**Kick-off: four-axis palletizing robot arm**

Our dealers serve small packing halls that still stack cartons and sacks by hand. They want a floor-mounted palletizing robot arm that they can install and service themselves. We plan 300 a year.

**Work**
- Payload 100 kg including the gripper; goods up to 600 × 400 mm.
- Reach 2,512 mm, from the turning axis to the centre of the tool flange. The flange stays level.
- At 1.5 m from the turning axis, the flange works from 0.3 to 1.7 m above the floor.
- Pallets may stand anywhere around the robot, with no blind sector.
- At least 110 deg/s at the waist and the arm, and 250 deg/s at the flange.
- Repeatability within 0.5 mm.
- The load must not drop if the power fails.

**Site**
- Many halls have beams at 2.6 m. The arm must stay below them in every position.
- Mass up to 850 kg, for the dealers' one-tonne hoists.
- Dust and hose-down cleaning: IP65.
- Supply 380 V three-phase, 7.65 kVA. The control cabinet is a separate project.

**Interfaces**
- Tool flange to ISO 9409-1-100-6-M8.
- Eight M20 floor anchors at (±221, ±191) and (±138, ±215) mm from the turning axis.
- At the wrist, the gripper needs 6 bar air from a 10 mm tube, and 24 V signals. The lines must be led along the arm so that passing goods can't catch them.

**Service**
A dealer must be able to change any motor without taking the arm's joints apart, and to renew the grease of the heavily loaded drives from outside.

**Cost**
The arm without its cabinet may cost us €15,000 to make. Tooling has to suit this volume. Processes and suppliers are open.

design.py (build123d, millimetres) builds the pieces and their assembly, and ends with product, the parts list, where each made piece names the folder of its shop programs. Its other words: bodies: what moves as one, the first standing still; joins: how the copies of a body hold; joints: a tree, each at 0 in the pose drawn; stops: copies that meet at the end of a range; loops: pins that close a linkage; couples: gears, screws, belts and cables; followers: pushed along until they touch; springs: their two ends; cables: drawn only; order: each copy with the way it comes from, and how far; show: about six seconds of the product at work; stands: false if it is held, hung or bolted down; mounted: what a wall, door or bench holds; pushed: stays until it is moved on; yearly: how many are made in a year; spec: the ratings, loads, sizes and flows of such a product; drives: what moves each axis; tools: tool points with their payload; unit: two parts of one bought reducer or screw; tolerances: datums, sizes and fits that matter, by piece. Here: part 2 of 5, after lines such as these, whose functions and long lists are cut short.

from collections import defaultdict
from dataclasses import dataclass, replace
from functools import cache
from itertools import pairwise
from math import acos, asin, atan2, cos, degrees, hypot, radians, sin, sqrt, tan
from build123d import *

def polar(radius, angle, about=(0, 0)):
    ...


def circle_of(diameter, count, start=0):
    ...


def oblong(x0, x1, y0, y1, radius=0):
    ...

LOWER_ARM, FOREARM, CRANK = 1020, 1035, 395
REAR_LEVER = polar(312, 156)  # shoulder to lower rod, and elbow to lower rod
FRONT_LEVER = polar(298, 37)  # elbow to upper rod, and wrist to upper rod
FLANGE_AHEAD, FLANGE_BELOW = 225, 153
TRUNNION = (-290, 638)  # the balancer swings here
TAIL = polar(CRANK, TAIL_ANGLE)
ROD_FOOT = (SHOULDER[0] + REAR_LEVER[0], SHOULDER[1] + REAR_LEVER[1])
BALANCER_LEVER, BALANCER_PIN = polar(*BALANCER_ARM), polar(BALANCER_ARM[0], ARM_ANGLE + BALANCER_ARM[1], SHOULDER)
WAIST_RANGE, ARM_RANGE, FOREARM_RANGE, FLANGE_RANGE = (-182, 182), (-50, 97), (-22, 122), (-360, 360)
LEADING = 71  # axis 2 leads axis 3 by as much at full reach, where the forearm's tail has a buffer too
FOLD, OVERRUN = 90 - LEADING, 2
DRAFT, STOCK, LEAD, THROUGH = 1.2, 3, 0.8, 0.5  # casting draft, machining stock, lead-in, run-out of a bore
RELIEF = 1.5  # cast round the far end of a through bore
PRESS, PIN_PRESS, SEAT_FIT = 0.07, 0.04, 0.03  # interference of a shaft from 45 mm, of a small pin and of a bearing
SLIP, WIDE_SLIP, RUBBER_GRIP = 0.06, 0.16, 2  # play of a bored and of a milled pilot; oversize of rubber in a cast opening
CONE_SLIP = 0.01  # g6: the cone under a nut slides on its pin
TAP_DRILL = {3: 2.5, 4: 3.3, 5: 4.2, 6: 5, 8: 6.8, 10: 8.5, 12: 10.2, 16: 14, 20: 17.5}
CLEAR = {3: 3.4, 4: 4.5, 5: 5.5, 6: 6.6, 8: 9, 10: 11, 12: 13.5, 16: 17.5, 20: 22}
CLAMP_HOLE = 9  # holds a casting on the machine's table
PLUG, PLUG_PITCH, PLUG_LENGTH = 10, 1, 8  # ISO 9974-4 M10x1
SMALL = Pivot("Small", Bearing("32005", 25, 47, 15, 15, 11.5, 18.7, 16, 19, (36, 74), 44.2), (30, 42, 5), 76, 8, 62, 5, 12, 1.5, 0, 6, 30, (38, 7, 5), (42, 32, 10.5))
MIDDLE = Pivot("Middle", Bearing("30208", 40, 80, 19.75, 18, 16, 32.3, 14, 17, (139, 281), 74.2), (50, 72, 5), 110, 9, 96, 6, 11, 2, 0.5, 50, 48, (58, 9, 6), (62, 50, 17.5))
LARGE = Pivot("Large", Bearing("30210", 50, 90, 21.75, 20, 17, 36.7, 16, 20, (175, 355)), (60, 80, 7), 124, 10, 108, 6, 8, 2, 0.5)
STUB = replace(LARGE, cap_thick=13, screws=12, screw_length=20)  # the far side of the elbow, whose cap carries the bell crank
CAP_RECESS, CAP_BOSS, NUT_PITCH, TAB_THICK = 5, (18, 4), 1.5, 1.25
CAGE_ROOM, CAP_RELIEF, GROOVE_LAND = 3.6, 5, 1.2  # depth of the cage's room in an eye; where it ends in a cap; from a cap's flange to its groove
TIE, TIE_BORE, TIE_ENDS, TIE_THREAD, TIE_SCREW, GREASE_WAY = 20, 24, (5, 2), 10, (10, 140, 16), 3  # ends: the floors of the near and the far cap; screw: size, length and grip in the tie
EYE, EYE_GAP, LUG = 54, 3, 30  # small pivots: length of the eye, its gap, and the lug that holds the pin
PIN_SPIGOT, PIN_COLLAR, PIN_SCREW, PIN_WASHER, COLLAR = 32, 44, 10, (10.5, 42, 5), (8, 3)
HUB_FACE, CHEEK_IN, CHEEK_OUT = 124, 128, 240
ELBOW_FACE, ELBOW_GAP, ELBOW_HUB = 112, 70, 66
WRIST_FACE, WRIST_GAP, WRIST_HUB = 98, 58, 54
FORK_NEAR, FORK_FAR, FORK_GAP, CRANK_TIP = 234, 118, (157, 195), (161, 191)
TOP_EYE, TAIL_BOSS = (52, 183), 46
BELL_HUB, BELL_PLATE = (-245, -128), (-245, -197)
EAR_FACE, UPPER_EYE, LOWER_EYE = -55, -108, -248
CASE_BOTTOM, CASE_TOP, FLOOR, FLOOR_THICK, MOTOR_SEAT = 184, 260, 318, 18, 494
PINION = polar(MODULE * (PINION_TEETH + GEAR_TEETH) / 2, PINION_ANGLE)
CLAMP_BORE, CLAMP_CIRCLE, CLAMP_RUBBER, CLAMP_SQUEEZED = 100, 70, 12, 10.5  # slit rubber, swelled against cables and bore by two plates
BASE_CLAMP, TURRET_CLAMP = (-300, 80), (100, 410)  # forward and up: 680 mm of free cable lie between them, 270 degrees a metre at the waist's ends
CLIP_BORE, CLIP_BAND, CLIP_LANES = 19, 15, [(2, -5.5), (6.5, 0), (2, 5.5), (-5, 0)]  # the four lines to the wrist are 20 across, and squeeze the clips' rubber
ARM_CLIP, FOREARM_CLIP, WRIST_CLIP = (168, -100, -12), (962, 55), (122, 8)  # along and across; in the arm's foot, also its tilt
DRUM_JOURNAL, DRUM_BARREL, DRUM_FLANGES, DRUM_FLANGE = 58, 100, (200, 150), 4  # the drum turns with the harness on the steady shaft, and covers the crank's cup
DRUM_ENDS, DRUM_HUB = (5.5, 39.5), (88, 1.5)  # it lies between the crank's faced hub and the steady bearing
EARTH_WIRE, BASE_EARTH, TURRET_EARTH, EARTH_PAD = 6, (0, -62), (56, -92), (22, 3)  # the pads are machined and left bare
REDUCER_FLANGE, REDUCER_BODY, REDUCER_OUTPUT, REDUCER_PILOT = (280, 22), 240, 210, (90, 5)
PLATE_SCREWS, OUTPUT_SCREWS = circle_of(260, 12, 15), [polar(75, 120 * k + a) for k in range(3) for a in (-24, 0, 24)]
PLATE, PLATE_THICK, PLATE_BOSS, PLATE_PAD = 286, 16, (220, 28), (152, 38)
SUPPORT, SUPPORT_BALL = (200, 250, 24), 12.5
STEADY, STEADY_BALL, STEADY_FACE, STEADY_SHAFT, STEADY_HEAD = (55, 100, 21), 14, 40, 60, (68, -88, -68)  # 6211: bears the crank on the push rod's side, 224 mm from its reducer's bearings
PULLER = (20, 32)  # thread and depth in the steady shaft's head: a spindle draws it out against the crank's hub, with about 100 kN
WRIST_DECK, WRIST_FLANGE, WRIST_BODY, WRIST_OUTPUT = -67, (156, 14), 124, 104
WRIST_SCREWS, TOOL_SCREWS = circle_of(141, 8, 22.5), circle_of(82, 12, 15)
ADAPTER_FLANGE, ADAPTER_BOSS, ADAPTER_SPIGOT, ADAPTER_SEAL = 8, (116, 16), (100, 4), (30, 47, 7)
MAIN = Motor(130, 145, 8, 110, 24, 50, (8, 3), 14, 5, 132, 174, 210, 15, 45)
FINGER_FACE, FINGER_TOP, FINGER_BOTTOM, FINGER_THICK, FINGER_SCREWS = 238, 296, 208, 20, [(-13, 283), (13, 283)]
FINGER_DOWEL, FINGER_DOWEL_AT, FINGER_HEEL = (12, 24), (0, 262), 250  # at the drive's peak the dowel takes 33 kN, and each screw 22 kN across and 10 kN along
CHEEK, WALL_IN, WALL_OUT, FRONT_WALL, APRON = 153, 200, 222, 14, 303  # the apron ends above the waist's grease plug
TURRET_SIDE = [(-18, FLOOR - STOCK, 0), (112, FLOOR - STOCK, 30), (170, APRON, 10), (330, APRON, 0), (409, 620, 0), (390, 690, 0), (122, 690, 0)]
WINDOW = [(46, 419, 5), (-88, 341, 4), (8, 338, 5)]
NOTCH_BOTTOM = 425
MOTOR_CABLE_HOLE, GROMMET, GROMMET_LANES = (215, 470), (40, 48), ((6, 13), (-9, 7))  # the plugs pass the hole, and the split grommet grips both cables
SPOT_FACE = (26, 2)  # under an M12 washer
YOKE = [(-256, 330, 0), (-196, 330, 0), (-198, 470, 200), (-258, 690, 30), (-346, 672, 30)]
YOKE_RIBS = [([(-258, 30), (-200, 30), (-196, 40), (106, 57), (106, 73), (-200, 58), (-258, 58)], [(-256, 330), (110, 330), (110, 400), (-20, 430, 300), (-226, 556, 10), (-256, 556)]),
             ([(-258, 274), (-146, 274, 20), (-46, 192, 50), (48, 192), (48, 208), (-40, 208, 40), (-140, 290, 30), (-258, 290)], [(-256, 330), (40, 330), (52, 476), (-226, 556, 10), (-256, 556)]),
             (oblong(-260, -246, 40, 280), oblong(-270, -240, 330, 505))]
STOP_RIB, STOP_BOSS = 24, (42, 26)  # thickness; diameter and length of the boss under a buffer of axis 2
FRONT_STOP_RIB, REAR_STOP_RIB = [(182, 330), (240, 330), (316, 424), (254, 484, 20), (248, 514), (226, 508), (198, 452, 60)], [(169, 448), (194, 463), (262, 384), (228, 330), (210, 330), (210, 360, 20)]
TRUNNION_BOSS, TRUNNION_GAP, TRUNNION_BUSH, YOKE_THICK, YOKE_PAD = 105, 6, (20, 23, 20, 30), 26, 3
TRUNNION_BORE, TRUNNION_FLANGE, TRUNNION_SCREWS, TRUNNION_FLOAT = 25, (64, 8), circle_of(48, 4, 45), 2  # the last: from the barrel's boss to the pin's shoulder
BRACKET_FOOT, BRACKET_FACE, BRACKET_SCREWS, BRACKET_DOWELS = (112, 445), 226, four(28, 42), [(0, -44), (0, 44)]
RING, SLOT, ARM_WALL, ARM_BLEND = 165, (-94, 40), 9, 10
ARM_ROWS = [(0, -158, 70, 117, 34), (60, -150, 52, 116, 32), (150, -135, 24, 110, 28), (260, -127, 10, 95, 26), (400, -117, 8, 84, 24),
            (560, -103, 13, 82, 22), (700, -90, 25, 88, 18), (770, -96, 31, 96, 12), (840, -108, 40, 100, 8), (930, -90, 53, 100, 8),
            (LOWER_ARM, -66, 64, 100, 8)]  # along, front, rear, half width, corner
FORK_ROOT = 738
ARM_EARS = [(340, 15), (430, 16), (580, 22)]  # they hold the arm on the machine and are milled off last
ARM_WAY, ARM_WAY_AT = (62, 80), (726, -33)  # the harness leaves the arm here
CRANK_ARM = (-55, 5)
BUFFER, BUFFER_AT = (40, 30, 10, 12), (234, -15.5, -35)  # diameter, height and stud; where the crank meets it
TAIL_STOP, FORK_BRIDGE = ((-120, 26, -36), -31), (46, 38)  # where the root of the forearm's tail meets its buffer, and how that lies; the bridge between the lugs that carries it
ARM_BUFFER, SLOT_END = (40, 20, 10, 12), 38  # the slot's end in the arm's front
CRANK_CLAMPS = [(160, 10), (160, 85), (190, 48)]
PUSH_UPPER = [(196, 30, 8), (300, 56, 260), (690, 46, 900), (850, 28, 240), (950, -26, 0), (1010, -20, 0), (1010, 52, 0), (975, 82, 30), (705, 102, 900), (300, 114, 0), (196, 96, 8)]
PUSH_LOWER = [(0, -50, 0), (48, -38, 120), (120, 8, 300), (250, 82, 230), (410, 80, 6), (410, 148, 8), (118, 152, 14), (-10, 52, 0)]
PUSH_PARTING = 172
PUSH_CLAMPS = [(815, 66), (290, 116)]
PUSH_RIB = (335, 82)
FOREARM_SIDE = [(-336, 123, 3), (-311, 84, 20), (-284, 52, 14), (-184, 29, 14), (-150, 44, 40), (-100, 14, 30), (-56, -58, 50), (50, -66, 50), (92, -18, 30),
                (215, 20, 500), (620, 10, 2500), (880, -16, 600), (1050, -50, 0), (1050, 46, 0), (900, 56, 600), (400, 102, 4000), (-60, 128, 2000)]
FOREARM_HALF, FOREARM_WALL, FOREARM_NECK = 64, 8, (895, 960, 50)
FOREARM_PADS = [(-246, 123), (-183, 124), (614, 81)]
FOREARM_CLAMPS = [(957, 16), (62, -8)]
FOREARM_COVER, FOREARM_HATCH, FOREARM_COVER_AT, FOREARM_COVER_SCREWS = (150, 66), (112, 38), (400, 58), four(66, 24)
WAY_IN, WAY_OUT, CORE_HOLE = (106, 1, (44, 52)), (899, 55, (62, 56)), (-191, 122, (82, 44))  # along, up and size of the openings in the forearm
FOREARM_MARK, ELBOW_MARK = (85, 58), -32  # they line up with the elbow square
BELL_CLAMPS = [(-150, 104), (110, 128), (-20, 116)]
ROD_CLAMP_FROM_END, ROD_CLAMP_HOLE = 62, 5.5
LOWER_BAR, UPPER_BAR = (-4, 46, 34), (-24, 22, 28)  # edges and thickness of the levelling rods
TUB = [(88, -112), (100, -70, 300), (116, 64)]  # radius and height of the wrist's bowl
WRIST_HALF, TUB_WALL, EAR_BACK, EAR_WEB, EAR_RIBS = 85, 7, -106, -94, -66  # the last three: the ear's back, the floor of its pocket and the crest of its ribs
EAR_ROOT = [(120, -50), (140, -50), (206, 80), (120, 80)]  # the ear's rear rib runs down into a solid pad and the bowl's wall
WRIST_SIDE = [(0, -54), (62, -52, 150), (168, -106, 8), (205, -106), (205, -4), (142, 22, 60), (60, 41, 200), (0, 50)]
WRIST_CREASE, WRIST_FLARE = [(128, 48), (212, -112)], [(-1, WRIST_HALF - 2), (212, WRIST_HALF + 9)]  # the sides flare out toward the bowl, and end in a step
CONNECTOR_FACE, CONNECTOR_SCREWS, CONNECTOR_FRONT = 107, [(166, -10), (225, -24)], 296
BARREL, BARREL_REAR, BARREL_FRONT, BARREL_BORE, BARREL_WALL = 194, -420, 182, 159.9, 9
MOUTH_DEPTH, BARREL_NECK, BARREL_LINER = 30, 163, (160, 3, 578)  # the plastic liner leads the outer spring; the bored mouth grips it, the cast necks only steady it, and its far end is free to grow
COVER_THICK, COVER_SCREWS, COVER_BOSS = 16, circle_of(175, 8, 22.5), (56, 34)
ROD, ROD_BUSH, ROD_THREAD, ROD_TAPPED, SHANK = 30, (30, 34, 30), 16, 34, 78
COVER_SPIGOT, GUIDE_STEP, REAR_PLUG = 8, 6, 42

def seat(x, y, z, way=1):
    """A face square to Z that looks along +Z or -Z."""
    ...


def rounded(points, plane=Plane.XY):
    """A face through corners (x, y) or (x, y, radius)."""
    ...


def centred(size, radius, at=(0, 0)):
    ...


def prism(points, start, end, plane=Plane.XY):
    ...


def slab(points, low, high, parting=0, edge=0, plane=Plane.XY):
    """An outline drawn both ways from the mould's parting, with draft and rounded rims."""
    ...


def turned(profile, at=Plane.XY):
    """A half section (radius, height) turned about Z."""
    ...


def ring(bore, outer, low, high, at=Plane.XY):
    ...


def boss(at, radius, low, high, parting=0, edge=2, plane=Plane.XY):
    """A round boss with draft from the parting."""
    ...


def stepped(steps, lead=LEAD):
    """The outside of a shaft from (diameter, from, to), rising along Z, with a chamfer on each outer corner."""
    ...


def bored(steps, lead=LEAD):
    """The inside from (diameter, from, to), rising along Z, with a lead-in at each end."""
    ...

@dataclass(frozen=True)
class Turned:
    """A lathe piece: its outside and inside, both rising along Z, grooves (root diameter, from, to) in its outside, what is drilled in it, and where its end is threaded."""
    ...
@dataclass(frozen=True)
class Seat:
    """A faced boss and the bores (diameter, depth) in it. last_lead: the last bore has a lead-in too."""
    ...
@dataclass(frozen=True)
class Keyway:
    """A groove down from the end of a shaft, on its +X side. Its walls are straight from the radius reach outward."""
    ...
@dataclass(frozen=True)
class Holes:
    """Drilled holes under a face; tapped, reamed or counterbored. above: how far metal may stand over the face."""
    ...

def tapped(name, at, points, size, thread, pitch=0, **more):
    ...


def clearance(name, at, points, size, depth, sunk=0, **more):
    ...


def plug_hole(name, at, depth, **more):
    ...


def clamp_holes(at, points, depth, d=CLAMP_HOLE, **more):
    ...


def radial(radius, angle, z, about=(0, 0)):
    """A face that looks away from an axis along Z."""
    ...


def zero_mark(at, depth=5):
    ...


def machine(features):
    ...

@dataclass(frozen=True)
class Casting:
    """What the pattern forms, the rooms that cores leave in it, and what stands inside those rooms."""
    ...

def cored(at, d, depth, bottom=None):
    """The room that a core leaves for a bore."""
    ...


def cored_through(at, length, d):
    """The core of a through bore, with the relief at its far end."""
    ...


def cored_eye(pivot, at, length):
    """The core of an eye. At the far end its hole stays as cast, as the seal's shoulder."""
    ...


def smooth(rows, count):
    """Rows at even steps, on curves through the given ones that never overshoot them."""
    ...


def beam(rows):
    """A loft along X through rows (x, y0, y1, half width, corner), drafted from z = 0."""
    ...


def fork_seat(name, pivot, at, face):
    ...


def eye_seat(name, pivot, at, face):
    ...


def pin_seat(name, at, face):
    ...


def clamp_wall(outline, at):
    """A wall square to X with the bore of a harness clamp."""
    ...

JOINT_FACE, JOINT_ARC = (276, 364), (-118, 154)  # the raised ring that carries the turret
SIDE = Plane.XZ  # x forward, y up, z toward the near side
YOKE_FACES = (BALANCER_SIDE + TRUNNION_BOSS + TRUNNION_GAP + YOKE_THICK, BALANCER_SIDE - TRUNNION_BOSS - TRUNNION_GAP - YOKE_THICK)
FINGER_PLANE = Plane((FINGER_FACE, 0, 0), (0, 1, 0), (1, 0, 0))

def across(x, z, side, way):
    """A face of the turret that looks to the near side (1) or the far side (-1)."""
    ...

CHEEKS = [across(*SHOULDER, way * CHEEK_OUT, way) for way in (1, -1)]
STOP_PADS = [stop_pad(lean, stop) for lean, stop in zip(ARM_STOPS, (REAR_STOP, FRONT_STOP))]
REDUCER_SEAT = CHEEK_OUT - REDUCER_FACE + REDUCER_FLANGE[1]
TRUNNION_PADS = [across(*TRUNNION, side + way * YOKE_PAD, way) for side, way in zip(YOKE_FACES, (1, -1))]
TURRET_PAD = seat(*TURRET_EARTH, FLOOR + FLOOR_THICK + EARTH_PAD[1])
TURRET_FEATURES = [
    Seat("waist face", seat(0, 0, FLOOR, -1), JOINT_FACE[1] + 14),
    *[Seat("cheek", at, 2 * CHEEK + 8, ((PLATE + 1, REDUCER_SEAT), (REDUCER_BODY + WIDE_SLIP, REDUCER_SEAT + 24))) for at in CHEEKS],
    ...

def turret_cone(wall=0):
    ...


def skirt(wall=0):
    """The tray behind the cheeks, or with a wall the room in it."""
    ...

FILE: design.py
@cache
def turret_casting():
    with BuildPart() as skin:
        add(slab(TURRET_SIDE, -WALL_OUT, WALL_OUT, edge=5, plane=SIDE))
        add(turret_cone(), mode=Mode.INTERSECT)
        add(skirt())
        nose = [(170, FINGER_TOP - 27), (FINGER_FACE + 6, FINGER_TOP - 27), (FINGER_FACE + 6, FINGER_TOP + 1), (230, FINGER_TOP + 1), (230, FLOOR - 4), (170, FLOOR - 4)]
        heel = [(200, FINGER_TOP - 24), (222, FINGER_HEEL, 10), (FINGER_FACE + 6, FINGER_HEEL), (FINGER_FACE + 6, FINGER_TOP - 24)]
        for outline, half in ((nose, 25), (heel, 15)):
            add(slab(outline, -half, half, edge=2, plane=SIDE).split(FINGER_PLANE.offset(2), Keep.BOTTOM))
        add(boss(BRACKET_FOOT, 68, -BRACKET_FACE - STOCK, -WALL_IN - 2, plane=SIDE))
    with BuildPart() as tub:
        add(prism([(-24, FLOOR + FLOOR_THICK), (330, FLOOR + FLOOR_THICK), (394, 620), (394, 720), (112, 720)], -WALL_IN, WALL_IN, SIDE))
        add(turret_cone(FRONT_WALL + 2), mode=Mode.INTERSECT)
    notch = prism([(-CHEEK_IN - 2, 720), (-CHEEK_IN - 2, NOTCH_BOTTOM, 80), (CHEEK_IN + 2, NOTCH_BOTTOM, 80), (CHEEK_IN + 2, 720)], 200, 450, Plane.YZ)
    around = MAIN.square / 2 + 5
    rooms = [tub.part, skirt(FRONT_WALL - 2), notch,
             ring(0, JOINT_FACE[1] + 20, 250, FLOOR - STOCK), ring(0, JOINT_FACE[0] - 8, 250, FLOOR + 1),
             ring(0, 104, 300, 345),
             prism(oblong(PINION[0] - around, PINION[0] + around + 14, PINION[1] - around, PINION[1] + around, 14), 300, 345),
             prism(WINDOW, WALL_IN - 25, WALL_OUT + 4, SIDE),
             *[ring(0, GROMMET[0], WALL_IN - WALL_OUT - 2, 2, across(*MOTOR_CABLE_HOLE, way * WALL_OUT, way)) for way in (1, -1)]]
    with BuildPart() as inner:
        for at in CHEEKS:
            depth = CHEEK_OUT - CHEEK_IN
            add(turned([(PLATE / 2 - STOCK, STOCK), (CHEEK, STOCK), (CHEEK + 0.5, 0), (CHEEK + 2.4, -depth), (125, -depth), (125, -REDUCER_SEAT - 26), (REDUCER_BODY / 2 - STOCK, -REDUCER_SEAT - 22),
                        (REDUCER_BODY / 2 - STOCK, -REDUCER_SEAT + STOCK), (PLATE / 2 - STOCK, -REDUCER_SEAT + STOCK)], at))
            add(prism(oblong(CHEEK - 2, CHEEK + 7, -15, 15, 3), -depth, -depth + 20, at))  # zero mark
        for side in (YOKE_FACES[0] - YOKE_THICK, YOKE_FACES[1]):
            add(prism(YOKE, side, side + YOKE_THICK, SIDE))
        for plan, side in YOKE_RIBS:
            add(prism(plan, FLOOR, TRUNNION[1]) & prism(side, -400, 400, SIDE))
        for at, side in zip(STOP_PADS, (REAR_STOP_RIB, FRONT_STOP_RIB)):
            add(prism(side, -at.origin.Y - STOP_RIB / 2, -at.origin.Y + STOP_RIB / 2, SIDE) & turret_cone(4))
            add(turned([(0, -STOP_BOSS[1] - 14), (8, -STOP_BOSS[1] - 14), (STOP_BOSS[0] / 2 - 6, -STOP_BOSS[1] + 8, 20), (STOP_BOSS[0] / 2 - 1, 0, 1), (0, 0)], at))
        for at in TRUNNION_PADS:
            add(boss((0, 0), TRUNNION_FLANGE[0] / 2 + 3, -YOKE_PAD - 1, STOCK, -YOKE_PAD - 1, 1, at))
        half = CLAMP_BORE / 2 + 12
        add(clamp_wall([(-half, FLOOR + 8), (half, FLOOR + 8), (half, TURRET_CLAMP[1] + half, half - 1), (-half, TURRET_CLAMP[1] + half, half - 1)], TURRET_CLAMP))
        add(boss((0, 0), EARTH_PAD[0] / 2, -EARTH_PAD[1] - 4, STOCK, -EARTH_PAD[1] - 4, 1, TURRET_PAD))
    rooms += [ring(0, 2 * CHEEK - 8, -CHEEK_OUT + CHEEK_IN - 6, 8, at) for at in CHEEKS]
    return Casting(skin.part, rooms, inner.solids())


def make_turret():
    with BuildPart() as turret:
        add(turret_casting().solid())
        machine(TURRET_FEATURES)
    return turret.part


# The lower levelling rod's bracket stands on the far cheek
BRACKET_PIN = (ROD_FOOT[0] - BRACKET_FOOT[0], ROD_FOOT[1] - BRACKET_FOOT[1])
BRACKET_IN = LOWER_EYE - EYE - EYE_GAP
BRACKET_FEATURES = [
    Seat("foot", seat(0, 0, -BRACKET_FACE), 150),
    Holes("dowels", seat(0, 0, -BRACKET_FACE), BRACKET_DOWELS, 12.03, 19, reamed=True),
    pin_seat("rod pin", seat(*BRACKET_PIN, BRACKET_IN), 74),
    Holes("foot screws", seat(0, 0, BRACKET_IN - LUG, -1), BRACKET_SCREWS, CLEAR[12], LUG - BRACKET_IN - BRACKET_FACE + 1, counterbore=SPOT_FACE, above=1),
    clamp_holes(seat(0, 0, BRACKET_IN - 6), [(-20, 100), (BRACKET_PIN[0] + 24, BRACKET_PIN[1] - 56)], LUG),
]


@cache
def bracket_casting():
    low, (x, y) = BRACKET_IN - LUG, BRACKET_PIN
    with BuildPart() as skin:
        add(slab([(-44, -58, 14), (44, -58, 14), (44, 62, 40), (x + 26, y + 8, 0), (x - 26, y - 8, 0), (-44, 20, 60)], low, BRACKET_IN - 6, BRACKET_IN - 6, 3))
        add(boss((x, y), 32, low, BRACKET_IN + STOCK, BRACKET_IN - 6))
        add(slab(oblong(-43, 43, -57, 57, 13), BRACKET_IN - 6, -BRACKET_FACE + STOCK, BRACKET_IN - 6))
    pocket = turned([(0, low - 1), (29, low - 1), (25, -BRACKET_FACE - 24, 8), (0, -BRACKET_FACE - 24)])
    return Casting(skin.part, [pocket])


def make_levelling_bracket():
    with BuildPart() as bracket:
        add(bracket_casting().solid())
        machine(BRACKET_FEATURES)
    return bracket.part


# ================================================================ lower arm
BUFFER_PAD = Plane(Rot(0, 0, FOLD - OVERRUN) * Pos(*BUFFER_AT) * Rot(-90, 0, 0)).offset(-BUFFER[1])
TAIL_PAD = Plane(Pos(LOWER_ARM, 0) * Rot(0, 0, LEADING + OVERRUN - 90) * Pos(*TAIL_STOP[0]) * Rot(0, 0, TAIL_STOP[1]) * Rot(-90, 0, 0)).offset(-ARM_BUFFER[1])
STEADY_SEAT = seat(0, 0, STEADY_FACE, -1)
DRUM_THROAT = (DRUM_ENDS[0] + DRUM_HUB[1] + DRUM_FLANGE, DRUM_ENDS[1] - DRUM_FLANGE)
DRUM_MIDDLE, CLIP_AXIS = sum(DRUM_THROAT) / 2, (-CLIP_BORE / 2 - 11, CLIP_BORE / 2 + 2)
ARM_CLIP_FACE = Plane(Pos(*ARM_CLIP[:2], DRUM_MIDDLE + CLIP_AXIS[0]) * Rot(-90, -ARM_CLIP[2], 0))  # a key reaches it through the crank's slot
ARM_FEATURES = [
    Seat("reducer face", seat(0, 0, HUB_FACE), 236, ((REDUCER_PILOT[0] + SLIP, REDUCER_PILOT[1] + 1),)),
    tapped("reducer screws", seat(0, 0, HUB_FACE), OUTPUT_SCREWS, 12, 23),
    Seat("support bearing", seat(0, 0, -HUB_FACE, -1), 292, ((SUPPORT[1] - SEAT_FIT, SUPPORT[2] + 1),)),  # deeper than its ring, which finds its own place
    pin_seat("balancer pin", seat(*BALANCER_LEVER, -HUB_FACE, -1), 64),
    *[f for way, pivot in ((1, LARGE), (-1, STUB)) for f in fork_seat("elbow", pivot, seat(LOWER_ARM, 0, way * ELBOW_FACE, way), 140)],
    Seat("steady bearing", STEADY_SEAT, STEADY[1] + 32, ((STEADY[1] - SEAT_FIT, STEADY[2]),)),
    *[tapped("buffer", at, [(0, 0)], BUFFER[2], BUFFER[3] + 3) for at in (BUFFER_PAD, TAIL_PAD)],
    tapped("cable clip", ARM_CLIP_FACE, [(0, 0)], 6, 12),
    zero_mark(radial(RING + 1, -90, 108)),
    zero_mark(radial(74, ELBOW_MARK, 86, (LOWER_ARM, 0))),
    clamp_holes(seat(0, 0, 8), ARM_EARS, 17),
]
EAR_CUTS = [[(along, smooth(ARM_ROWS, LOWER_ARM + 1)[along][2] + 0.6) for along in (x - 34, x + 34)] for x, _ in ARM_EARS]


@cache
def lower_arm_casting():
    rows = smooth(ARM_ROWS, 27)
    with BuildPart() as skin:
        add(beam(rows))
        rim = [(0, HUB_FACE + STOCK), (112, HUB_FACE + STOCK), (115, HUB_FACE - 2), (RING - 2.6, HUB_FACE - 2, 3)]
        add(turned([(0, -HUB_FACE - STOCK), (140, -HUB_FACE - STOCK), (143, 2 - HUB_FACE), (RING - 2.6, 2 - HUB_FACE, 3), (RING, 0), *rim[::-1]]))
        fillet(skin.edges(Select.NEW), ARM_BLEND)
        head = [(0, ELBOW_FACE + STOCK), (62, ELBOW_FACE + STOCK), (63, 104, 3), (71, 101, 2)]
        add(turned([(r, -z, *c) for r, z, *c in head] + [(73.2, 0)] + head[::-1], seat(LOWER_ARM, 0, 0)))
        x, y = BALANCER_LEVER
        add(slab([(-70, 130), (70, 130), (x + 22, y + 32, 24), (x - 22, y + 32, 24)], 3 - HUB_FACE, SLOT[0] + 4, edge=3))
        add(boss(BALANCER_LEVER, 28, -HUB_FACE - STOCK, 6 - HUB_FACE))
        for x, y in ARM_EARS:
            add(slab([(x - 30, y - 14), (x + 30, y - 13), (x + 9, y + 9, 8), (x - 9, y + 9, 8)], -8, 8, edge=2))
        add(prism([polar(RING - 4, -95), polar(RING + 2, -95), polar(RING + 2, -85), polar(RING - 4, -85)], 98, 118))  # zero marks
        add(slab([polar(r, a, (LOWER_ARM, 0)) for r, a in ((66, ELBOW_MARK - 12), (76, ELBOW_MARK - 10), (76, ELBOW_MARK + 10), (66, ELBOW_MARK + 12))], 0, 100, edge=1))
        add(prism(oblong(-22, 22, BUFFER_AT[2], 22, 3), -34, 0, BUFFER_PAD))
    hollow = beam([(x, y0 + ARM_WALL, y1 - ARM_WALL, half - ARM_WALL - 8 * (x < 140), max(corner - 8, 8)) for x, y0, y1, half, corner in rows[3:19]])
    with BuildPart() as slot:  # the crank swings here
        add(prism([(-200, -130), (40, -130), (150, -96), (215, 0), (215, 80), (60, 260), (-200, 260)], *SLOT))
        add(prism([(-200, SLOT[0]), (SLOT_END, SLOT[0], 60), (SLOT_END, SLOT[1], 60), (-200, SLOT[1])], 100, 190, Plane.XZ))
    cup = turned([(0, 30), (RING - 14, 30), (RING - 15, 108, 10), (112, 108, 8), (98, HUB_FACE - 33, 8), (0, HUB_FACE - 33)])
    root = [(FORK_ROOT + 70, ELBOW_GAP, 80), (FORK_ROOT, 56, 30)]
    gap = prism([(1120, ELBOW_GAP), *root, *[(x, -z, r) for x, z, r in root[::-1]], (1120, -ELBOW_GAP)], -120, 120, Plane.XZ)
    gap -= prism(centred((FORK_BRIDGE[0], 4 * ELBOW_FACE), 0), -FORK_BRIDGE[1], -2, TAIL_PAD)
    way = prism(centred(ARM_WAY, 20, (ARM_WAY_AT[1], 0)), 690, 760, Plane.YZ)
    far = cored(seat(0, 0, -HUB_FACE, -1), SUPPORT[1], (SUPPORT[2], 36), 242)
    bores = [cored(seat(LOWER_ARM, 0, side * ELBOW_FACE, side), LARGE.bearing.outer, (LARGE.fork_shoulder, 50), LARGE.seal[1]) for side in (1, -1)]
    with BuildPart() as steady:
        add(boss((0, 0), STEADY[1] / 2 + 15, STEADY_FACE - STOCK, HUB_FACE - 30, HUB_FACE - 30))
        add(cored(STEADY_SEAT, STEADY[1], (STEADY[2], HUB_FACE - 33 - STEADY_FACE), STEADY[1] - 6), mode=Mode.SUBTRACT)
    return Casting(skin.part, [hollow, slot.part, cup, gap, way, far, *bores], (steady.part, boss((0, 0), 11, -31, 0, -31, 1, ARM_CLIP_FACE), boss((0, 0), ARM_BUFFER[0] / 2, -24, 0, -24, 1, TAIL_PAD)))


def make_lower_arm():
    with BuildPart() as arm:
        add(lower_arm_casting().solid())
        machine(ARM_FEATURES)
        for line in EAR_CUTS:
            add(prism([*line, *[(x, y + 24) for x, y in line[::-1]]], -10, 10), mode=Mode.SUBTRACT)
    return arm.part


# ================================================================ crank
CRANK_PILOT = seat(0, 0, REDUCER_PILOT[1] + 1 - HUB_FACE, -1)
STEADY_STEPS = ((STEADY_HEAD[0] + 2, STEADY_HEAD[2] - CRANK_PILOT.origin.Z), (STEADY_SHAFT, CRANK_ARM[1] + THROUGH - CRANK_PILOT.origin.Z))
CRANK_FEATURES = [
    Seat("reducer face", seat(0, 0, -HUB_FACE, -1), 220, ((REDUCER_PILOT[0] + SLIP, REDUCER_PILOT[1] + 1),)),
    tapped("reducer screws", seat(0, 0, -HUB_FACE, -1), OUTPUT_SCREWS, 12, 23),
    Seat("push rod shaft", seat(CRANK, 0, CRANK_TIP[1]), 76, ((MIDDLE.seal[0], CRANK_TIP[1] - CRANK_TIP[0] + 1),)),
    Seat("steady shaft", CRANK_PILOT, 0, STEADY_STEPS, True),
    Seat("hub under the drum", seat(0, 0, CRANK_ARM[1]), DRUM_HUB[0] + 10),
    clamp_holes(seat(0, 0, CRANK_ARM[1]), CRANK_CLAMPS, CRANK_ARM[1] - CRANK_ARM[0] + 1, above=1),
]


@cache
def crank_casting():
    parting, (low, high), (inside, outside) = -15, CRANK_ARM, CRANK_TIP
    with BuildPart() as skin:
        add(turned([(0, -HUB_FACE - STOCK), (SUPPORT[0] / 2 + STOCK, -HUB_FACE - STOCK), (106, SUPPORT[2] - HUB_FACE), (107.5, low - 2, 6), (123, low - 2, 3), (124, parting), (123.5, high, 3), (0, high)]))
        add(slab([(0, -112), (196, -16, 120), (280, -14, 8), (280, 108, 8), (0, 119)], low, high - 1, parting, 3))
        rows = [(parting, 222, 278), (100, 262, 300), (outside - 4, 286, 318)]  # the offset that passes the waist motor
        loft([rounded(oblong(x0, x1, -15 + (z - parting) / 45, 111 - (z - parting) / 45, 7), Plane.XY.offset(z)) for z, x0, x1 in rows], ruled=True)
        add(slab([(289, -13, 5), (338, -22, 60), (CRANK + 4, -60, 50), (CRANK + 62, -4, 50), (418, 78, 20), (367, 123, 10), (289, 108, 5)], inside, outside - 2, inside, 3))
        add(boss((CRANK, 0), 34, inside + 2, outside + STOCK, inside))
        add(boss((0, 0), DRUM_HUB[0] / 2 + 1, high - 1, high + STOCK, high - 1, 1))
    cup = turned([(46, high + 5), (92, high + 5), (88, 34 - HUB_FACE, 12), (49, 34 - HUB_FACE, 8)])
    centre = cored(CRANK_PILOT, STEADY_STEPS[0][0], (STEADY_STEPS[0][1], STEADY_STEPS[1][1] + 5), STEADY_SHAFT)
    lean = Plane((277, 48, 146), (0, 1, 0), (-0.95, 0, 0.31))
    pocket = prism(oblong(-44, 44, -32, 118, 12), -13, 14, lean)
    return Casting(skin.part, [cup, centre, pocket, cored(seat(CRANK, 0, outside), MIDDLE.seal[0], 34)])


def make_crank():
    with BuildPart() as crank:
        add(crank_casting().solid())
        add(ring(SUPPORT[0] + SEAT_FIT, 230, -HUB_FACE - STOCK - 1, SUPPORT[2] - HUB_FACE), mode=Mode.SUBTRACT)
        add(turned([(SUPPORT[0] / 2 - LEAD, -HUB_FACE), (SUPPORT[0] / 2 + 1, -HUB_FACE), (SUPPORT[0] / 2 + 1, 1 + LEAD - HUB_FACE)]), mode=Mode.SUBTRACT)
        machine(CRANK_FEATURES)
    return crank.part


# ================================================================ push rod
PUSH_FEATURES = [
    *fork_seat("crank pin", MIDDLE, seat(0, 0, FORK_NEAR), 120),
    *fork_seat("crank pin", MIDDLE, seat(0, 0, FORK_FAR, -1), 120),
    *eye_seat("tail pin", MIDDLE, seat(LOWER_ARM, 0, TOP_EYE[1]), 120),
    tapped("accessory hole", radial(56, -100, 111, (LOWER_ARM, 0)), [(0, 0)], 6, 8, above=1),
    clamp_holes(seat(0, 0, 180), PUSH_CLAMPS[:1], 84),
    clamp_holes(seat(0, 0, FORK_NEAR), PUSH_CLAMPS[1:], 80),
]

@cache
def push_rod_casting():
    with BuildPart() as skin:
        add(slab(PUSH_UPPER, 100, 179, PUSH_PARTING, 3))
        add(slab(PUSH_LOWER, 160, FORK_NEAR - 4, PUSH_PARTING, 3))
        add(slab([(0, -48), (50, -34, 100), (120, 12, 200), (212, 56, 8), (212, 110, 8), (118, 128, 30), (-10, 48)], FORK_FAR + 4, PUSH_PARTING - 4, PUSH_PARTING, 3))
        add(boss((0, 0), 56.5, FORK_FAR - STOCK, FORK_NEAR + STOCK, PUSH_PARTING))
        add(boss((LOWER_ARM, 0), 56, TOP_EYE[0], TOP_EYE[1] + STOCK, PUSH_PARTING))
    upper = [(226, 20), (940, -40), (950, 40, 12), (940, 73, 8), (705, 91, 900), (300, 103, 200), (226, 90, 8)]
    lower = [(136, 0), (398, 60), (398, 137, 8), (136, 141, 8)]
    rooms = [prism(upper, 110, 168), prism(lower, 181, FORK_NEAR - 14), prism([(132, 32, 6), (200, 64, 6), (200, 100, 6), (132, 114, 6)], FORK_FAR, 164),
             prism([(-80, FORK_GAP[0]), (118, FORK_GAP[0], 16), (118, FORK_GAP[1], 16), (-80, FORK_GAP[1])], -175, 80, Plane.XZ),
             cored(seat(0, 0, FORK_NEAR), MIDDLE.bearing.outer, (MIDDLE.fork_shoulder, 45), MIDDLE.seal[1]),
             cored(seat(0, 0, FORK_FAR, -1), MIDDLE.bearing.outer, (MIDDLE.fork_shoulder, 45), MIDDLE.seal[1]),
             cored_eye(MIDDLE, seat(LOWER_ARM, 0, TOP_EYE[1]), TOP_EYE[1] - TOP_EYE[0])]
    ribs = [prism(oblong(x - 10, x + 10, y - 26, y + 28, 4), *z) for (x, y), z in zip([*PUSH_CLAMPS, PUSH_RIB], ((106, 172), (176, 224), (106, 172)))]
    return Casting(skin.part, rooms, ribs)


def make_push_rod():
    with BuildPart() as rod:
        add(push_rod_casting().solid())
        machine(PUSH_FEATURES)
    return rod.part


# ================================================================ forearm
TAIL_SPIGOT, TAIL_COLLAR, TAIL_DEPTH, TAIL_SCREW, TAIL_WASHER = 50, 62, 78, 16, (17, 50, 6)
HATCH_SEAT = seat(*FOREARM_COVER_AT, -FOREARM_HALF, -1)
FOREARM_CLIP_FACE = Plane((*FOREARM_CLIP, CLIP_AXIS[0]), (1, 0, 0), (0, 1, 0))
FOREARM_FEATURES = [
    Seat("elbow shaft", seat(0, 0, ELBOW_HUB), 110, ((LARGE.seal[0], 2 * ELBOW_HUB - RELIEF + THROUGH),)),
    Seat("wrist shaft", seat(FOREARM, 0, WRIST_HUB), 90, ((MIDDLE.seal[0], 2 * WRIST_HUB - RELIEF + THROUGH),)),
    Seat("tail pin", seat(*TAIL, TAIL_BOSS), 96, ((TAIL_SPIGOT, TAIL_DEPTH),)),
    clearance("tail screw", seat(*TAIL, -TAIL_BOSS, -1), [(0, 0)], TAIL_SCREW, 2 * TAIL_BOSS - TAIL_DEPTH + STOCK),
    *[tapped("load pads", Plane((x, y + 14, 0), (1, 0, 0), (0, 1, 0)), [(0, -44), (0, 44)], 8, 12) for x, y in FOREARM_PADS],
    tapped("cable clip", FOREARM_CLIP_FACE, [(0, 0)], 6, 12),
    tapped("cover screws", HATCH_SEAT, FOREARM_COVER_SCREWS, 5, FOREARM_WALL + 2),
    zero_mark(seat(*polar(*FOREARM_MARK), FOREARM_HALF + 4)),
    *[clamp_holes(seat(0, 0, way * FOREARM_HALF, way), [(x, way * y) for x, y in FOREARM_CLAMPS], FOREARM_HALF + 1, above=1) for way in (1, -1)],
]


@cache
def forearm_casting():
    start, end, neck = FOREARM_NECK
    with BuildPart() as skin:
        add(slab(FOREARM_SIDE, -FOREARM_HALF - 6, FOREARM_HALF + 6))
        plan = [(-400, FOREARM_HALF), (start, FOREARM_HALF, 120), (end, neck, 120), (FOREARM, neck)]
        add(prism(plan + [(x, -z, *r) for x, z, *r in plan[::-1]], -200, 200, Plane.XZ), mode=Mode.INTERSECT)
        sides = [f for f in skin.faces() if abs(f.normal_at().Z) > 0.9]
        rims = [e for f in sides for e in f.edges() if sum(any(e.is_same(o) for o in g.edges()) for g in sides) == 1 and e.center().X < FOREARM - 1 and e.center().X > -333]
        fillet(rims, 2.5)
        add(slab([(TAIL[0], 6), (-335, 11, 80), (-280, 18, 80), (-200, 18, 40), (-150, 50), (-150, 104), (TAIL[0], 104)], -42, 42, edge=8))
        add(boss(TAIL, 54, -TAIL_BOSS, TAIL_BOSS - 2, edge=4))
        add(boss(TAIL, 44, 0, TAIL_BOSS + STOCK))
        add(boss((0, 0), 50, -ELBOW_HUB, ELBOW_HUB + STOCK))
        add(boss((FOREARM, 0), 53, -neck - 1, neck + 1, edge=4))
        add(boss((FOREARM, 0), 40, -WRIST_HUB, WRIST_HUB + STOCK))
        add(boss(FOREARM_CLAMPS[0], 9, 0, FOREARM_HALF))
        add(slab(centred((14, 26), 2, (FOREARM_MARK[0], 0)), FOREARM_HALF - 2, FOREARM_HALF + 4, edge=1).rotate(Axis.Z, FOREARM_MARK[1]))  # zero mark
        for x, y in FOREARM_PADS:
            add(slab(oblong(x - 10, x + 10, y - 16, y + 14, 3), -54, 54, edge=2.5))
        add(slab(oblong(FOREARM_CLIP[0] - 10, FOREARM_CLIP[0] + 10, FOREARM_CLIP[1] - 8, FOREARM_CLIP[1], 1), CLIP_AXIS[0] - 10, 8))  # pad for the cable clip
        ear = polar(hypot(*FRONT_LEVER), degrees(atan2(*FRONT_LEVER[::-1])) + FOREARM_RANGE[1], (FOREARM, 0))
        add(boss(ear, 43, -FOREARM_HALF - 2, EAR_FACE + 12, -FOREARM_HALF - 2), mode=Mode.SUBTRACT)  # room for the wrist's ear at the end of axis 3
    inside = [(-140, 60, 6), (-70, 50, 20), (52, 50, 30), (100, -2, 8), (215, 29, 500), (620, 19, 2500), (880, -7, 600), (996, -30, 8), (996, 39, 8), (900, 47, 600), (400, 93, 4000), (-60, 118, 2000), (-304, 114, 6), (-342, 84, 20), (-336, 24, 8), (-280, 32, 60), (-204, 36, 40)]
    with BuildPart() as hollow:
        add(prism(inside, -FOREARM_HALF + FOREARM_WALL, FOREARM_HALF - FOREARM_WALL))
        add(prism([(-360, -32), (-150, -32), (-130, -60), (start - 10, -60), (end - 10, 8 - neck), (FOREARM, 8 - neck), (FOREARM, neck - 8), (end - 10, neck - 8), (start - 10, 60), (-130, 60), (-150, 32), (-360, 32)], -200, 200, Plane.XZ), mode=Mode.INTERSECT)
    ways = [prism(centred(FOREARM_HATCH, 14), -20, 6, HATCH_SEAT),  # harness and core openings
            *[prism(centred(size, 14, (x, 0)), -y - 26, -y + 30, Plane.XZ) for x, y, size in (WAY_IN, WAY_OUT, CORE_HOLE)]]
    bores = [cored_through(seat(x, y, z), 2 * z, d) for x, y, z, d in ((0, 0, ELBOW_HUB, LARGE.seal[0]), (FOREARM, 0, WRIST_HUB, MIDDLE.seal[0]))]
    return Casting(skin.part, [hollow.part, *ways, *bores, cored(seat(*TAIL, TAIL_BOSS), TAIL_SPIGOT, TAIL_DEPTH - STOCK)], (boss((0, 0), 9, -20, -8, -8, 2, FOREARM_CLIP_FACE),))


def make_forearm():
    with BuildPart() as arm:
        add(forearm_casting().solid())
        machine(FOREARM_FEATURES)
    return arm.part


# ================================================================ bell crank and levelling rods
BELL_FRONT, BELL_PARTING = UPPER_EYE - EYE - EYE_GAP, sum(BELL_PLATE) / 2
BELL_FEATURES = [
    *eye_seat("hub", MIDDLE, seat(0, 0, BELL_HUB[0], -1), 122),
    pin_seat("lower rod pin", seat(*REAR_LEVER, BELL_PLATE[0], -1), 62),
    pin_seat("upper rod pin", seat(*FRONT_LEVER, BELL_FRONT), 66),
    clamp_holes(seat(0, 0, BELL_PARTING + 6), BELL_CLAMPS, 13),
]


@cache
def bell_crank_casting():
    low, high = BELL_PLATE[0] + 2, BELL_PLATE[1]
    (xr, yr), (xf, yf) = REAR_LEVER, FRONT_LEVER
    with BuildPart() as skin:
        add(slab([(xr - 12, yr - 22), (4, -92, 70), (xf + 26, yf - 24), (xf - 4, yf + 24), (-20, 150, 600), (xr + 2, yr + 24)], low + 1, high - 1, BELL_PARTING, 3))
        for at, radius in ((REAR_LEVER, 29), (FRONT_LEVER, 42)):
            add(boss(at, radius, low, high, BELL_PARTING, 4))
        add(boss((0, 0), 58, BELL_HUB[0] - STOCK, BELL_HUB[1], BELL_PARTING))
        add(boss(REAR_LEVER, 28, BELL_PLATE[0] - STOCK, BELL_PARTING, BELL_PARTING))
        add(boss(FRONT_LEVER, 30, BELL_PARTING, BELL_FRONT + STOCK, BELL_PARTING))
        pockets = [[(70, -10, 8), (134, 52, 8), (70, 156, 8), (4, 141, 8), (4, 70, 8), (52, 52, 40)],
                   [(143, 60, 8), (215, 131, 6), (186, 180, 6), (82, 158, 8)],
                   [(-8, 70, 8), (-8, 139, 8), (-236, 140, 6), (-246, 96, 6), (-70, -24, 8), (-60, 46, 50)]]
        for pocket in pockets:
            for start, end in ((high + 1, BELL_PARTING + 5), (low - 1, BELL_PARTING - 5)):
                add(slab(pocket, min(start, end), max(start, end), start, 4), mode=Mode.SUBTRACT)
        rims = [wire for face in skin.faces().filter_by(Plane.XY) for wire in face.inner_wires() if len(wire.edges()) > 2]
        fillet([edge for wire in rims for edge in wire.edges()], 2)
        add(boss(REAR_LEVER, 23, BELL_PLATE[0] + LUG, high + 1, high + 1), mode=Mode.SUBTRACT)
    hub = cored_eye(MIDDLE, seat(0, 0, BELL_HUB[0], -1), BELL_HUB[1] - BELL_HUB[0])
    return Casting(skin.part, [hub, boss(FRONT_LEVER, 24, low - 1, BELL_FRONT - LUG, low - 1)])


def make_bell_crank():
    with BuildPart() as crank:
        add(bell_crank_casting().solid())
        machine(BELL_FEATURES)
    return crank.part


LOWER_ROD_MIDDLE, UPPER_ROD_SEAT = LOWER_EYE - 35, EAR_FACE - EYE - EYE_GAP
UPPER_ROD_MIDDLE = UPPER_ROD_SEAT - LUG / 2
LOWER_ROD_CLAMPS, UPPER_ROD_CLAMPS = (clamp_holes(seat(0, 0, middle + bar[2] / 2), [(ROD_CLAMP_FROM_END, 0), (length - ROD_CLAMP_FROM_END, 0)], bar[2] + 1, ROD_CLAMP_HOLE)
                                      for length, middle, bar in ((LOWER_ARM, LOWER_ROD_MIDDLE, LOWER_BAR), (FOREARM, UPPER_ROD_MIDDLE, UPPER_BAR)))
LOWER_ROD_FEATURES = [*eye_seat("foot", SMALL, seat(0, 0, LOWER_EYE), 84), *eye_seat("head", SMALL, seat(LOWER_ARM, 0, LOWER_EYE - EYE, -1), 84)]
UPPER_ROD_FEATURES = [*eye_seat("rear eye", SMALL, seat(0, 0, UPPER_EYE), 84), pin_seat("wrist pin", seat(FOREARM, 0, UPPER_ROD_SEAT), 72)]


def rod_bar(length, middle, bar):
    low, high, thick = bar
    return slab([(0, -30), (150, low, 900), (length - 150, low, 900), (length, -27), (length, 27), (length - 150, high, 900), (150, high, 900), (0, 32)], middle - thick / 2, middle + thick / 2, middle, 7)


@cache
def lower_rod_casting():
    with BuildPart() as skin:
        add(rod_bar(LOWER_ARM, LOWER_ROD_MIDDLE, LOWER_BAR))
        add(boss((0, 0), 38.7, LOWER_EYE - EYE, LOWER_EYE + STOCK, LOWER_ROD_MIDDLE))
        add(boss((LOWER_ARM, 0), 38.7, LOWER_EYE - EYE - STOCK, LOWER_EYE, LOWER_ROD_MIDDLE))
    return Casting(skin.part, [cored_eye(SMALL, f.at, EYE) for f in LOWER_ROD_FEATURES[::2]])


@cache
def upper_rod_casting():
    with BuildPart() as skin:
        add(rod_bar(FOREARM, UPPER_ROD_MIDDLE, UPPER_BAR))
        add(boss((0, 0), 38.7, UPPER_EYE - EYE, UPPER_EYE + STOCK, UPPER_ROD_MIDDLE))
        add(boss((FOREARM, 0), 32, UPPER_ROD_SEAT - LUG, UPPER_ROD_SEAT + STOCK, UPPER_ROD_MIDDLE))
    return Casting(skin.part, [cored_eye(SMALL, UPPER_ROD_FEATURES[0].at, EYE)])


def make_lower_rod():
    with BuildPart() as rod:
        add(lower_rod_casting().solid())
        machine([*LOWER_ROD_FEATURES, LOWER_ROD_CLAMPS])
    return rod.part


def make_upper_rod():
    with BuildPart() as rod:
        add(upper_rod_casting().solid())
        machine([*UPPER_ROD_FEATURES, UPPER_ROD_CLAMPS])
    return rod.part


# ================================================================ wrist
UPRIGHT = Plane((FLANGE_AHEAD, 0, 0), (1, 0, 0), (0, 1, 0))  # axis 4
WRIST_UNDER = Plane((FLANGE_AHEAD, WRIST_DECK, 0), (1, 0, 0), (0, -1, 0))
WRIST_DRAINS = [(-112, -30), (-112, 30)]
CLIP_FACE = Plane((WRIST_CLIP[0], WRIST_DECK + 20, WRIST_CLIP[1]), (1, 0, 0), (0, 1, 0))
WRIST_FEATURES = [
    *[f for way in (1, -1) for f in fork_seat("wrist pivot", MIDDLE, seat(0, 0, way * WRIST_FACE, way), 124)],
    *eye_seat("ear", SMALL, seat(*FRONT_LEVER, EAR_FACE), 84),
    Seat("reducer face", WRIST_UNDER, WRIST_FLANGE[0] + 4, ((ADAPTER_BOSS[0] + WIDE_SLIP, 21),)),
    tapped("reducer screws", WRIST_UNDER, WRIST_SCREWS, 6, 23),
    tapped("bracket screws", seat(0, 0, CONNECTOR_FACE), CONNECTOR_SCREWS, 6, 14),
    *[clamp_holes(seat(0, 0, way * 112, way), [(x, way * y) for x, y in CONNECTOR_SCREWS], 42, TAP_DRILL[6]) for way in (1, -1)],
    Holes("drains", WRIST_UNDER, WRIST_DRAINS, CLAMP_HOLE, 24, above=30),
    tapped("cable clip", CLIP_FACE, [(0, 0)], 6, 12),
]


@cache
def wrist_casting():
    bowl = lambda wall, more=0: turned([(0, TUB[0][1] - more), (TUB[0][0] - wall, TUB[0][1] - more), *[(r - wall, z, *c) for r, z, *c in TUB[1:-1]], (TUB[-1][0] - wall, TUB[-1][1] + more), (0, TUB[-1][1] + more)], UPRIGHT)
    x, y = FRONT_LEVER
    with BuildPart() as sides:
        add(slab(WRIST_SIDE, -WRIST_FACE, WRIST_FACE))
        add(prism(WRIST_FLARE + [(along, -z) for along, z in WRIST_FLARE[::-1]], -200, 200, Plane.XZ), mode=Mode.INTERSECT)
        fillet([e for f in sides.faces() if abs(f.normal_at().Z) > 0.9 for e in f.edges()], 3)
        for way in (1, -1):
            add(prism([*WRIST_CREASE, (260, WRIST_CREASE[1][1]), (260, WRIST_CREASE[0][1])], *sorted((way * (WRIST_HALF - 4), way * WRIST_FACE))), mode=Mode.SUBTRACT)
    with BuildPart() as skin:
        add(bowl(0))
        split(bisect_by=Plane((0, 24, 0), (1, 0, 0), (0, 1, 0.32)), keep=Keep.BOTTOM)
        add(sides.part)
        head = [(0, WRIST_FACE + STOCK), (55, WRIST_FACE + STOCK), (56, WRIST_HALF + 4, 2), (61, WRIST_HALF + 1, 1)]
        add(turned([(r, -z, *c) for r, z, *c in head] + [(63, 0)] + head[::-1]))
        add(slab([(170, 20), (322, 20), (296, 110, 200), (x + 36, y + 8), (x - 26, y + 28), (142, 138, 16), (172, 92, 20)], EAR_BACK, EAR_RIBS, edge=3))
        add(boss(FRONT_LEVER, 39, EAR_FACE - EYE, EAR_FACE + STOCK, EAR_FACE + STOCK))
        add(slab(oblong(128, 175, 6, 72, 3), EAR_WEB, EAR_RIBS, edge=2))  # pad for a valve
        for at in CONNECTOR_SCREWS:
            add(boss(at, 10, 78, CONNECTOR_FACE, edge=1))
    with BuildPart() as above:
        add(bowl(TUB_WALL, 1))
        split(bisect_by=UPRIGHT.offset(WRIST_DECK + 20))
        add(prism(oblong(150, 300, 0, 80), -130, EAR_WEB), mode=Mode.SUBTRACT)
        add(prism(EAR_ROOT, -130, EAR_RIBS), mode=Mode.SUBTRACT)
    with BuildPart() as below:
        add(ring(0, WRIST_FLANGE[0] + 6, STOCK, 56, WRIST_UNDER))
        add(ring(0, ADAPTER_BOSS[0] - 2 * STOCK, -24, STOCK + 1, WRIST_UNDER))
    rooms = [above.part, below.part,
             prism([(-80, -120), (84, -120), (84, WRIST_DECK + 20, 6), (162, WRIST_DECK + 20), (162, 80), (-80, 80)], -WRIST_GAP, WRIST_GAP),
             prism([(70, -130), (138, -130), (138, WRIST_DECK, 8), (70, WRIST_DECK)], -WRIST_GAP + 2, WRIST_GAP - 2),
             prism([(190, -122), (200, -86, 20), (262, -90, 90), (312, -122)], 30, 100),
             prism([(186, 72, 6), (295, 72, 6), (278, 132, 6), (206, 146, 10), (196, 176, 5), (156, 136, 8), (184, 96, 20)], EAR_WEB, -58),
             *[cored(seat(0, 0, way * WRIST_FACE, way), MIDDLE.bearing.outer, (MIDDLE.fork_shoulder, 46), MIDDLE.seal[1]) for way in (1, -1)],
             cored_eye(SMALL, seat(*FRONT_LEVER, EAR_FACE), EYE)]
    return Casting(skin.part, rooms)


def make_wrist():
    with BuildPart() as wrist:
        add(wrist_casting().solid())
        machine(WRIST_FEATURES)
    return wrist.part


# ================================================================ balancer: X along its axis, origin at the trunnions
ALONG = Plane.YZ
BARREL_MOUTH = ALONG.offset(BARREL_FRONT)
BARREL_END = Plane((BARREL_REAR, 0, 0), (0, 1, 0), (-1, 0, 0))
BARREL_FEATURES = [
    Seat("mouth", BARREL_MOUTH, BARREL + 8, ((BARREL_BORE, MOUTH_DEPTH),)),
    tapped("cover screws", BARREL_MOUTH, COVER_SCREWS, 8, 18),
    *[Seat("trunnion boss", seat(0, 0, way * TRUNNION_BOSS, way), 70) for way in (1, -1)],
    *[Holes("trunnion bush", seat(0, 0, way * TRUNNION_BOSS, way), [(0, 0)], TRUNNION_BUSH[1], TRUNNION_BOSS - BARREL_NECK / 2 + 3, reamed=True, point=118) for way in (1, -1)],
    tapped("lifting lug", ALONG.offset(BARREL_FRONT - 8), [(BARREL / 2 + 11, -14), (BARREL / 2 + 11, 14)], 8, 14, above=1),
]


@cache
def barrel_casting():
    r, front = BARREL / 2, BARREL_FRONT + STOCK
    with BuildPart() as skin:
        add(turned([(0, BARREL_REAR - 3), (r + 1, BARREL_REAR + 1, 26), (r + 1, BARREL_REAR + 96), (r - 1, BARREL_REAR + 104), (r - 1, front - 50), (r, front - 44), (r, front - 0.8), (0, front + 2.4)], ALONG))
        add(boss((0, 0), 32, -TRUNNION_BOSS - STOCK, TRUNNION_BOSS + STOCK))
        add(slab([(BARREL_FRONT - 96, r - 12), (BARREL_FRONT - 8, r - 12), (BARREL_FRONT - 8, r + 22, 3), (BARREL_FRONT - 52, r + 22, 14)], -26, 26, edge=2.5))
        add(slab([(BARREL_REAR + 20, -r + 14), (BARREL_REAR + 30, -r + 1, 10), (BARREL_REAR + 96, -r - 3, 12), (BARREL_REAR + 118, -r + 14)], -24, 24, edge=3))  # foot for transport
    inside, mouth, neck, floor, relief = r - 1 - BARREL_WALL, BARREL_BORE / 2 - STOCK, BARREL_NECK / 2, BARREL_REAR + 11, BARREL_FRONT - MOUTH_DEPTH + 2
    room = turned([(0, BARREL_REAR - 8), (REAR_PLUG / 2, BARREL_REAR - 8), (REAR_PLUG / 2, floor), (neck, floor, 3), (neck, floor + 14), (inside, floor + 34), (inside, -50), (neck, -34), (neck, 34), (inside, 50),
                   (inside, relief - 22), (neck + 1, relief - 8), (neck + 1, relief), (mouth, relief + 3), (mouth, front + 8), (0, front + 8)], ALONG)
    return Casting(skin.part, [room])


def make_balancer_barrel():
    with BuildPart() as barrel:
        add(barrel_casting().solid())
        machine(BARREL_FEATURES)
    return barrel.part


EYE_SHANK = Plane((-SHANK, 0, 0), (0, 1, 0), (-1, 0, 0))
EYE_FEATURES = [*eye_seat("eye", SMALL, seat(0, 0, -EYE / 2, -1), 84), Seat("shank", EYE_SHANK, 50), tapped("rod thread", EYE_SHANK, [(0, 0)], ROD_THREAD, ROD_TAPPED)]


@cache
def eye_casting():
    with BuildPart() as skin:
        add(boss((0, 0), 38.7, -EYE / 2 - STOCK, EYE / 2))
        add(turned([(0, 24), (22, 24), (20, SHANK + STOCK), (0, SHANK + STOCK + 1)], Plane((0, 0, 0), (0, 1, 0), (-1, 0, 0))))
    return Casting(skin.part, [cored_eye(SMALL, EYE_FEATURES[0].at, EYE)])


def make_balancer_eye():
    with BuildPart() as eye:
        add(eye_casting().solid())
        machine(EYE_FEATURES)
    return eye.part


# ================================================================ pivots, inside
def cap_section(pivot, crown):
    """A cap with its spigot, O-ring groove, sunk screws and two jacking holes; crown: what stands on its flange."""
    top, groove = seat(0, 0, pivot.cap_thick), (pivot.groove, -GROOVE_LAND - pivot.cord - 1, -GROOVE_LAND)
    holes = (clearance("screws", top, circle_of(pivot.circle, pivot.screws), pivot.screw, pivot.cap_thick, pivot.screw),
             tapped("jacking holes", top, circle_of(pivot.circle, 2, 1.5 * 360 / pivot.screws), pivot.screw, pivot.cap_thick + 2))
    return stepped([(pivot.bearing.outer - SEAT_FIT - SLIP, -pivot.nose, 0), (pivot.cap, 0, pivot.cap_thick), *crown], 0.4 if pivot is SMALL else LEAD), groove, holes


def cap(pivot):
    """The elbow's is thick, and its port's thread runs through to take the tie; the others leave room for a cage and a nut."""
    top = pivot.cap_thick + CAP_BOSS[1]
    room = [(pivot.seal[1], -pivot.nose, -TIE_ENDS[0])] if pivot is LARGE else [(pivot.bearing.abutment, -pivot.nose, -CAP_RELIEF), (pivot.seal[1], -CAP_RELIEF, CAP_RECESS)]
    floor = room[-1][2]
    outside, groove, holes = cap_section(pivot, [(CAP_BOSS[0], pivot.cap_thick, top)])
    return Turned(outside, bored([*room, (0, floor, top)], 0.2), (groove,), (*holes, plug_hole("grease port", seat(0, 0, top), top - floor + 2)))


def journal(pivot, start, mouth):
    """Seal land, tight seat, sliding seat, thread and keyway of a pin that stands free in an eye whose mouth is at that height."""
    bore, shoulder, thread = pivot.bearing.bore, mouth - pivot.shoulder, (mouth - pivot.nut_seat - 1, mouth - pivot.nut_seat + TAB_THICK + pivot.nut[1] + 1)
    tight = shoulder + pivot.bearing.cone
    keyway = Keyway("keyway for the tab washer", seat(0, 0, thread[1]), pivot.nut[2], pivot.tab_washer[2], thread[1] - thread[0])
    return [(pivot.seal[0], start, shoulder), (bore + SEAT_FIT, shoulder, tight), (bore - CONE_SLIP, tight, thread[0]), (bore, *thread)], thread, keyway


def pin(pivot, spigot, collar, length, mouth, screw):
    """collar: (diameter, from, to); the screw draws it on to the lug."""
    steps, thread, keyway = journal(pivot, collar[2], mouth)
    return Turned(stepped([(spigot, -length, collar[1]), collar, *steps]), features=(tapped("retaining screw", seat(0, 0, -length, -1), [(0, 0)], screw, 2 * screw + 1), keyway), thread=thread)


def fork_shaft(pivot, hub, face, bore=0):
    """A shaft that is pressed into the middle link up to its collar, and runs in both lugs of a fork."""
    seat_d, land, shoulder = pivot.bearing.bore + SEAT_FIT, pivot.seal[0], face - pivot.fork_shoulder
    end = shoulder + pivot.bearing.cone + 0.75
    return Turned(stepped([(seat_d, -end, -shoulder), (land, -shoulder, -hub), (land + PRESS, -hub, hub), (land + COLLAR[0], hub, hub + COLLAR[1]), (land, hub + COLLAR[1], shoulder), (seat_d, shoulder, end)]),
                  bored([(bore, -end, end)]))


def stub():
    """The far cap of the elbow. A long screw through it draws it on to the tie."""
    steps, thread, keyway = journal(MIDDLE, STUB.cap_thick, -BELL_HUB[0] - ELBOW_FACE)
    outside, groove, holes = cap_section(STUB, steps)
    way = clearance("tie screw", seat(0, 0, thread[1]), [(0, 0)], TIE_SCREW[0], thread[1] + TIE_ENDS[1], thread[1] - TIE_SCREW_SEAT)
    return Turned(outside, bored([(STUB.seal[1], -STUB.nose, -TIE_ENDS[1]), (0, -TIE_ENDS[1], thread[1])], 0.3), (groove,), (*holes, way, keyway), thread)


def tie():
    """Grease from the near cap's port goes in at its tip, out at its side, and along the hollow shaft to both bearings."""
    far, near = TIE_ENDS[1] - ELBOW_FACE, ELBOW_FACE - TIE_ENDS[0]
    tip, outlet = near + TIE_THREAD, near - 12
    holes = (tapped("tie screw", seat(0, 0, far, -1), [(0, 0)], TIE_SCREW[0], TIE_SCREW[2] + 4), Holes("grease way", seat(0, 0, tip), [(0, 0)], GREASE_WAY, tip - outlet + 2),
             Holes("grease outlet", radial(TIE / 2, 0, outlet), [(0, 0)], GREASE_WAY, TIE + 1, above=1))
    return Turned(stepped([(TIE, far, near), (PLUG, near, tip)], 0.6), grooves=((PLUG - 1.5, near, near + 1.5),), features=holes, thread=(near + 1.5, tip))


def sleeve(pivot):
    return Turned(stepped([(pivot.bearing.outer - WIDE_SLIP, 0, pivot.sleeve)], 0.5), bored([(2 * pivot.bearing.race + 3, 0, pivot.sleeve)], 0.5))


def cone_spacer(pivot, stock=0):
    ends = (-stock, pivot.between_cones + stock)
    return Turned(stepped([(pivot.spacer, *ends)], 0.4), bored([(pivot.bearing.bore + 0.1, *ends)], 0.4))


CRANK_MIDDLE, TIE_SCREW_SEAT = sum(CRANK_TIP) / 2, TIE_SCREW[1] - TIE_SCREW[2] - TIE_ENDS[1]
SMALL_CAP, MIDDLE_CAP, LARGE_CAP = cap(SMALL), cap(MIDDLE), cap(LARGE)
SMALL_SLEEVE, MIDDLE_SLEEVE = sleeve(SMALL), sleeve(MIDDLE)
ROD_PIN = pin(SMALL, PIN_SPIGOT + PIN_PRESS, (PIN_COLLAR, -COLLAR[1], 0), LUG - 2, EYE_GAP + EYE, PIN_SCREW)
TAIL_PIN = pin(MIDDLE, TAIL_SPIGOT + PRESS, (TAIL_COLLAR, 0, COLLAR[1]), TAIL_DEPTH - 2, TOP_EYE[1] - TAIL_BOSS, TAIL_SCREW)
ELBOW_SHAFT, ELBOW_TIE = fork_shaft(LARGE, ELBOW_HUB, ELBOW_FACE, TIE_BORE), tie()
WRIST_SHAFT = fork_shaft(MIDDLE, WRIST_HUB, WRIST_FACE)
CRANK_SHAFT = fork_shaft(MIDDLE, CRANK_TIP[1] - CRANK_MIDDLE, FORK_NEAR - CRANK_MIDDLE)
BELL_STUB = stub()
STEADY_JOURNAL = STEADY[0] - 0.02  # g6: it slides into its bearing out of sight
STEADY_PIN = Turned(stepped([STEADY_HEAD, (STEADY_SHAFT + PRESS, STEADY_HEAD[2], CRANK_ARM[1]), (DRUM_JOURNAL, CRANK_ARM[1], STEADY_FACE - 2), (STEADY_JOURNAL, STEADY_FACE - 2, STEADY_FACE + STEADY[2] + 1)]),
                    features=(tapped("puller thread", seat(0, 0, STEADY_HEAD[1], -1), [(0, 0)], *PULLER),))
DRUM_BACK = DRUM_THROAT[0] - DRUM_FLANGE
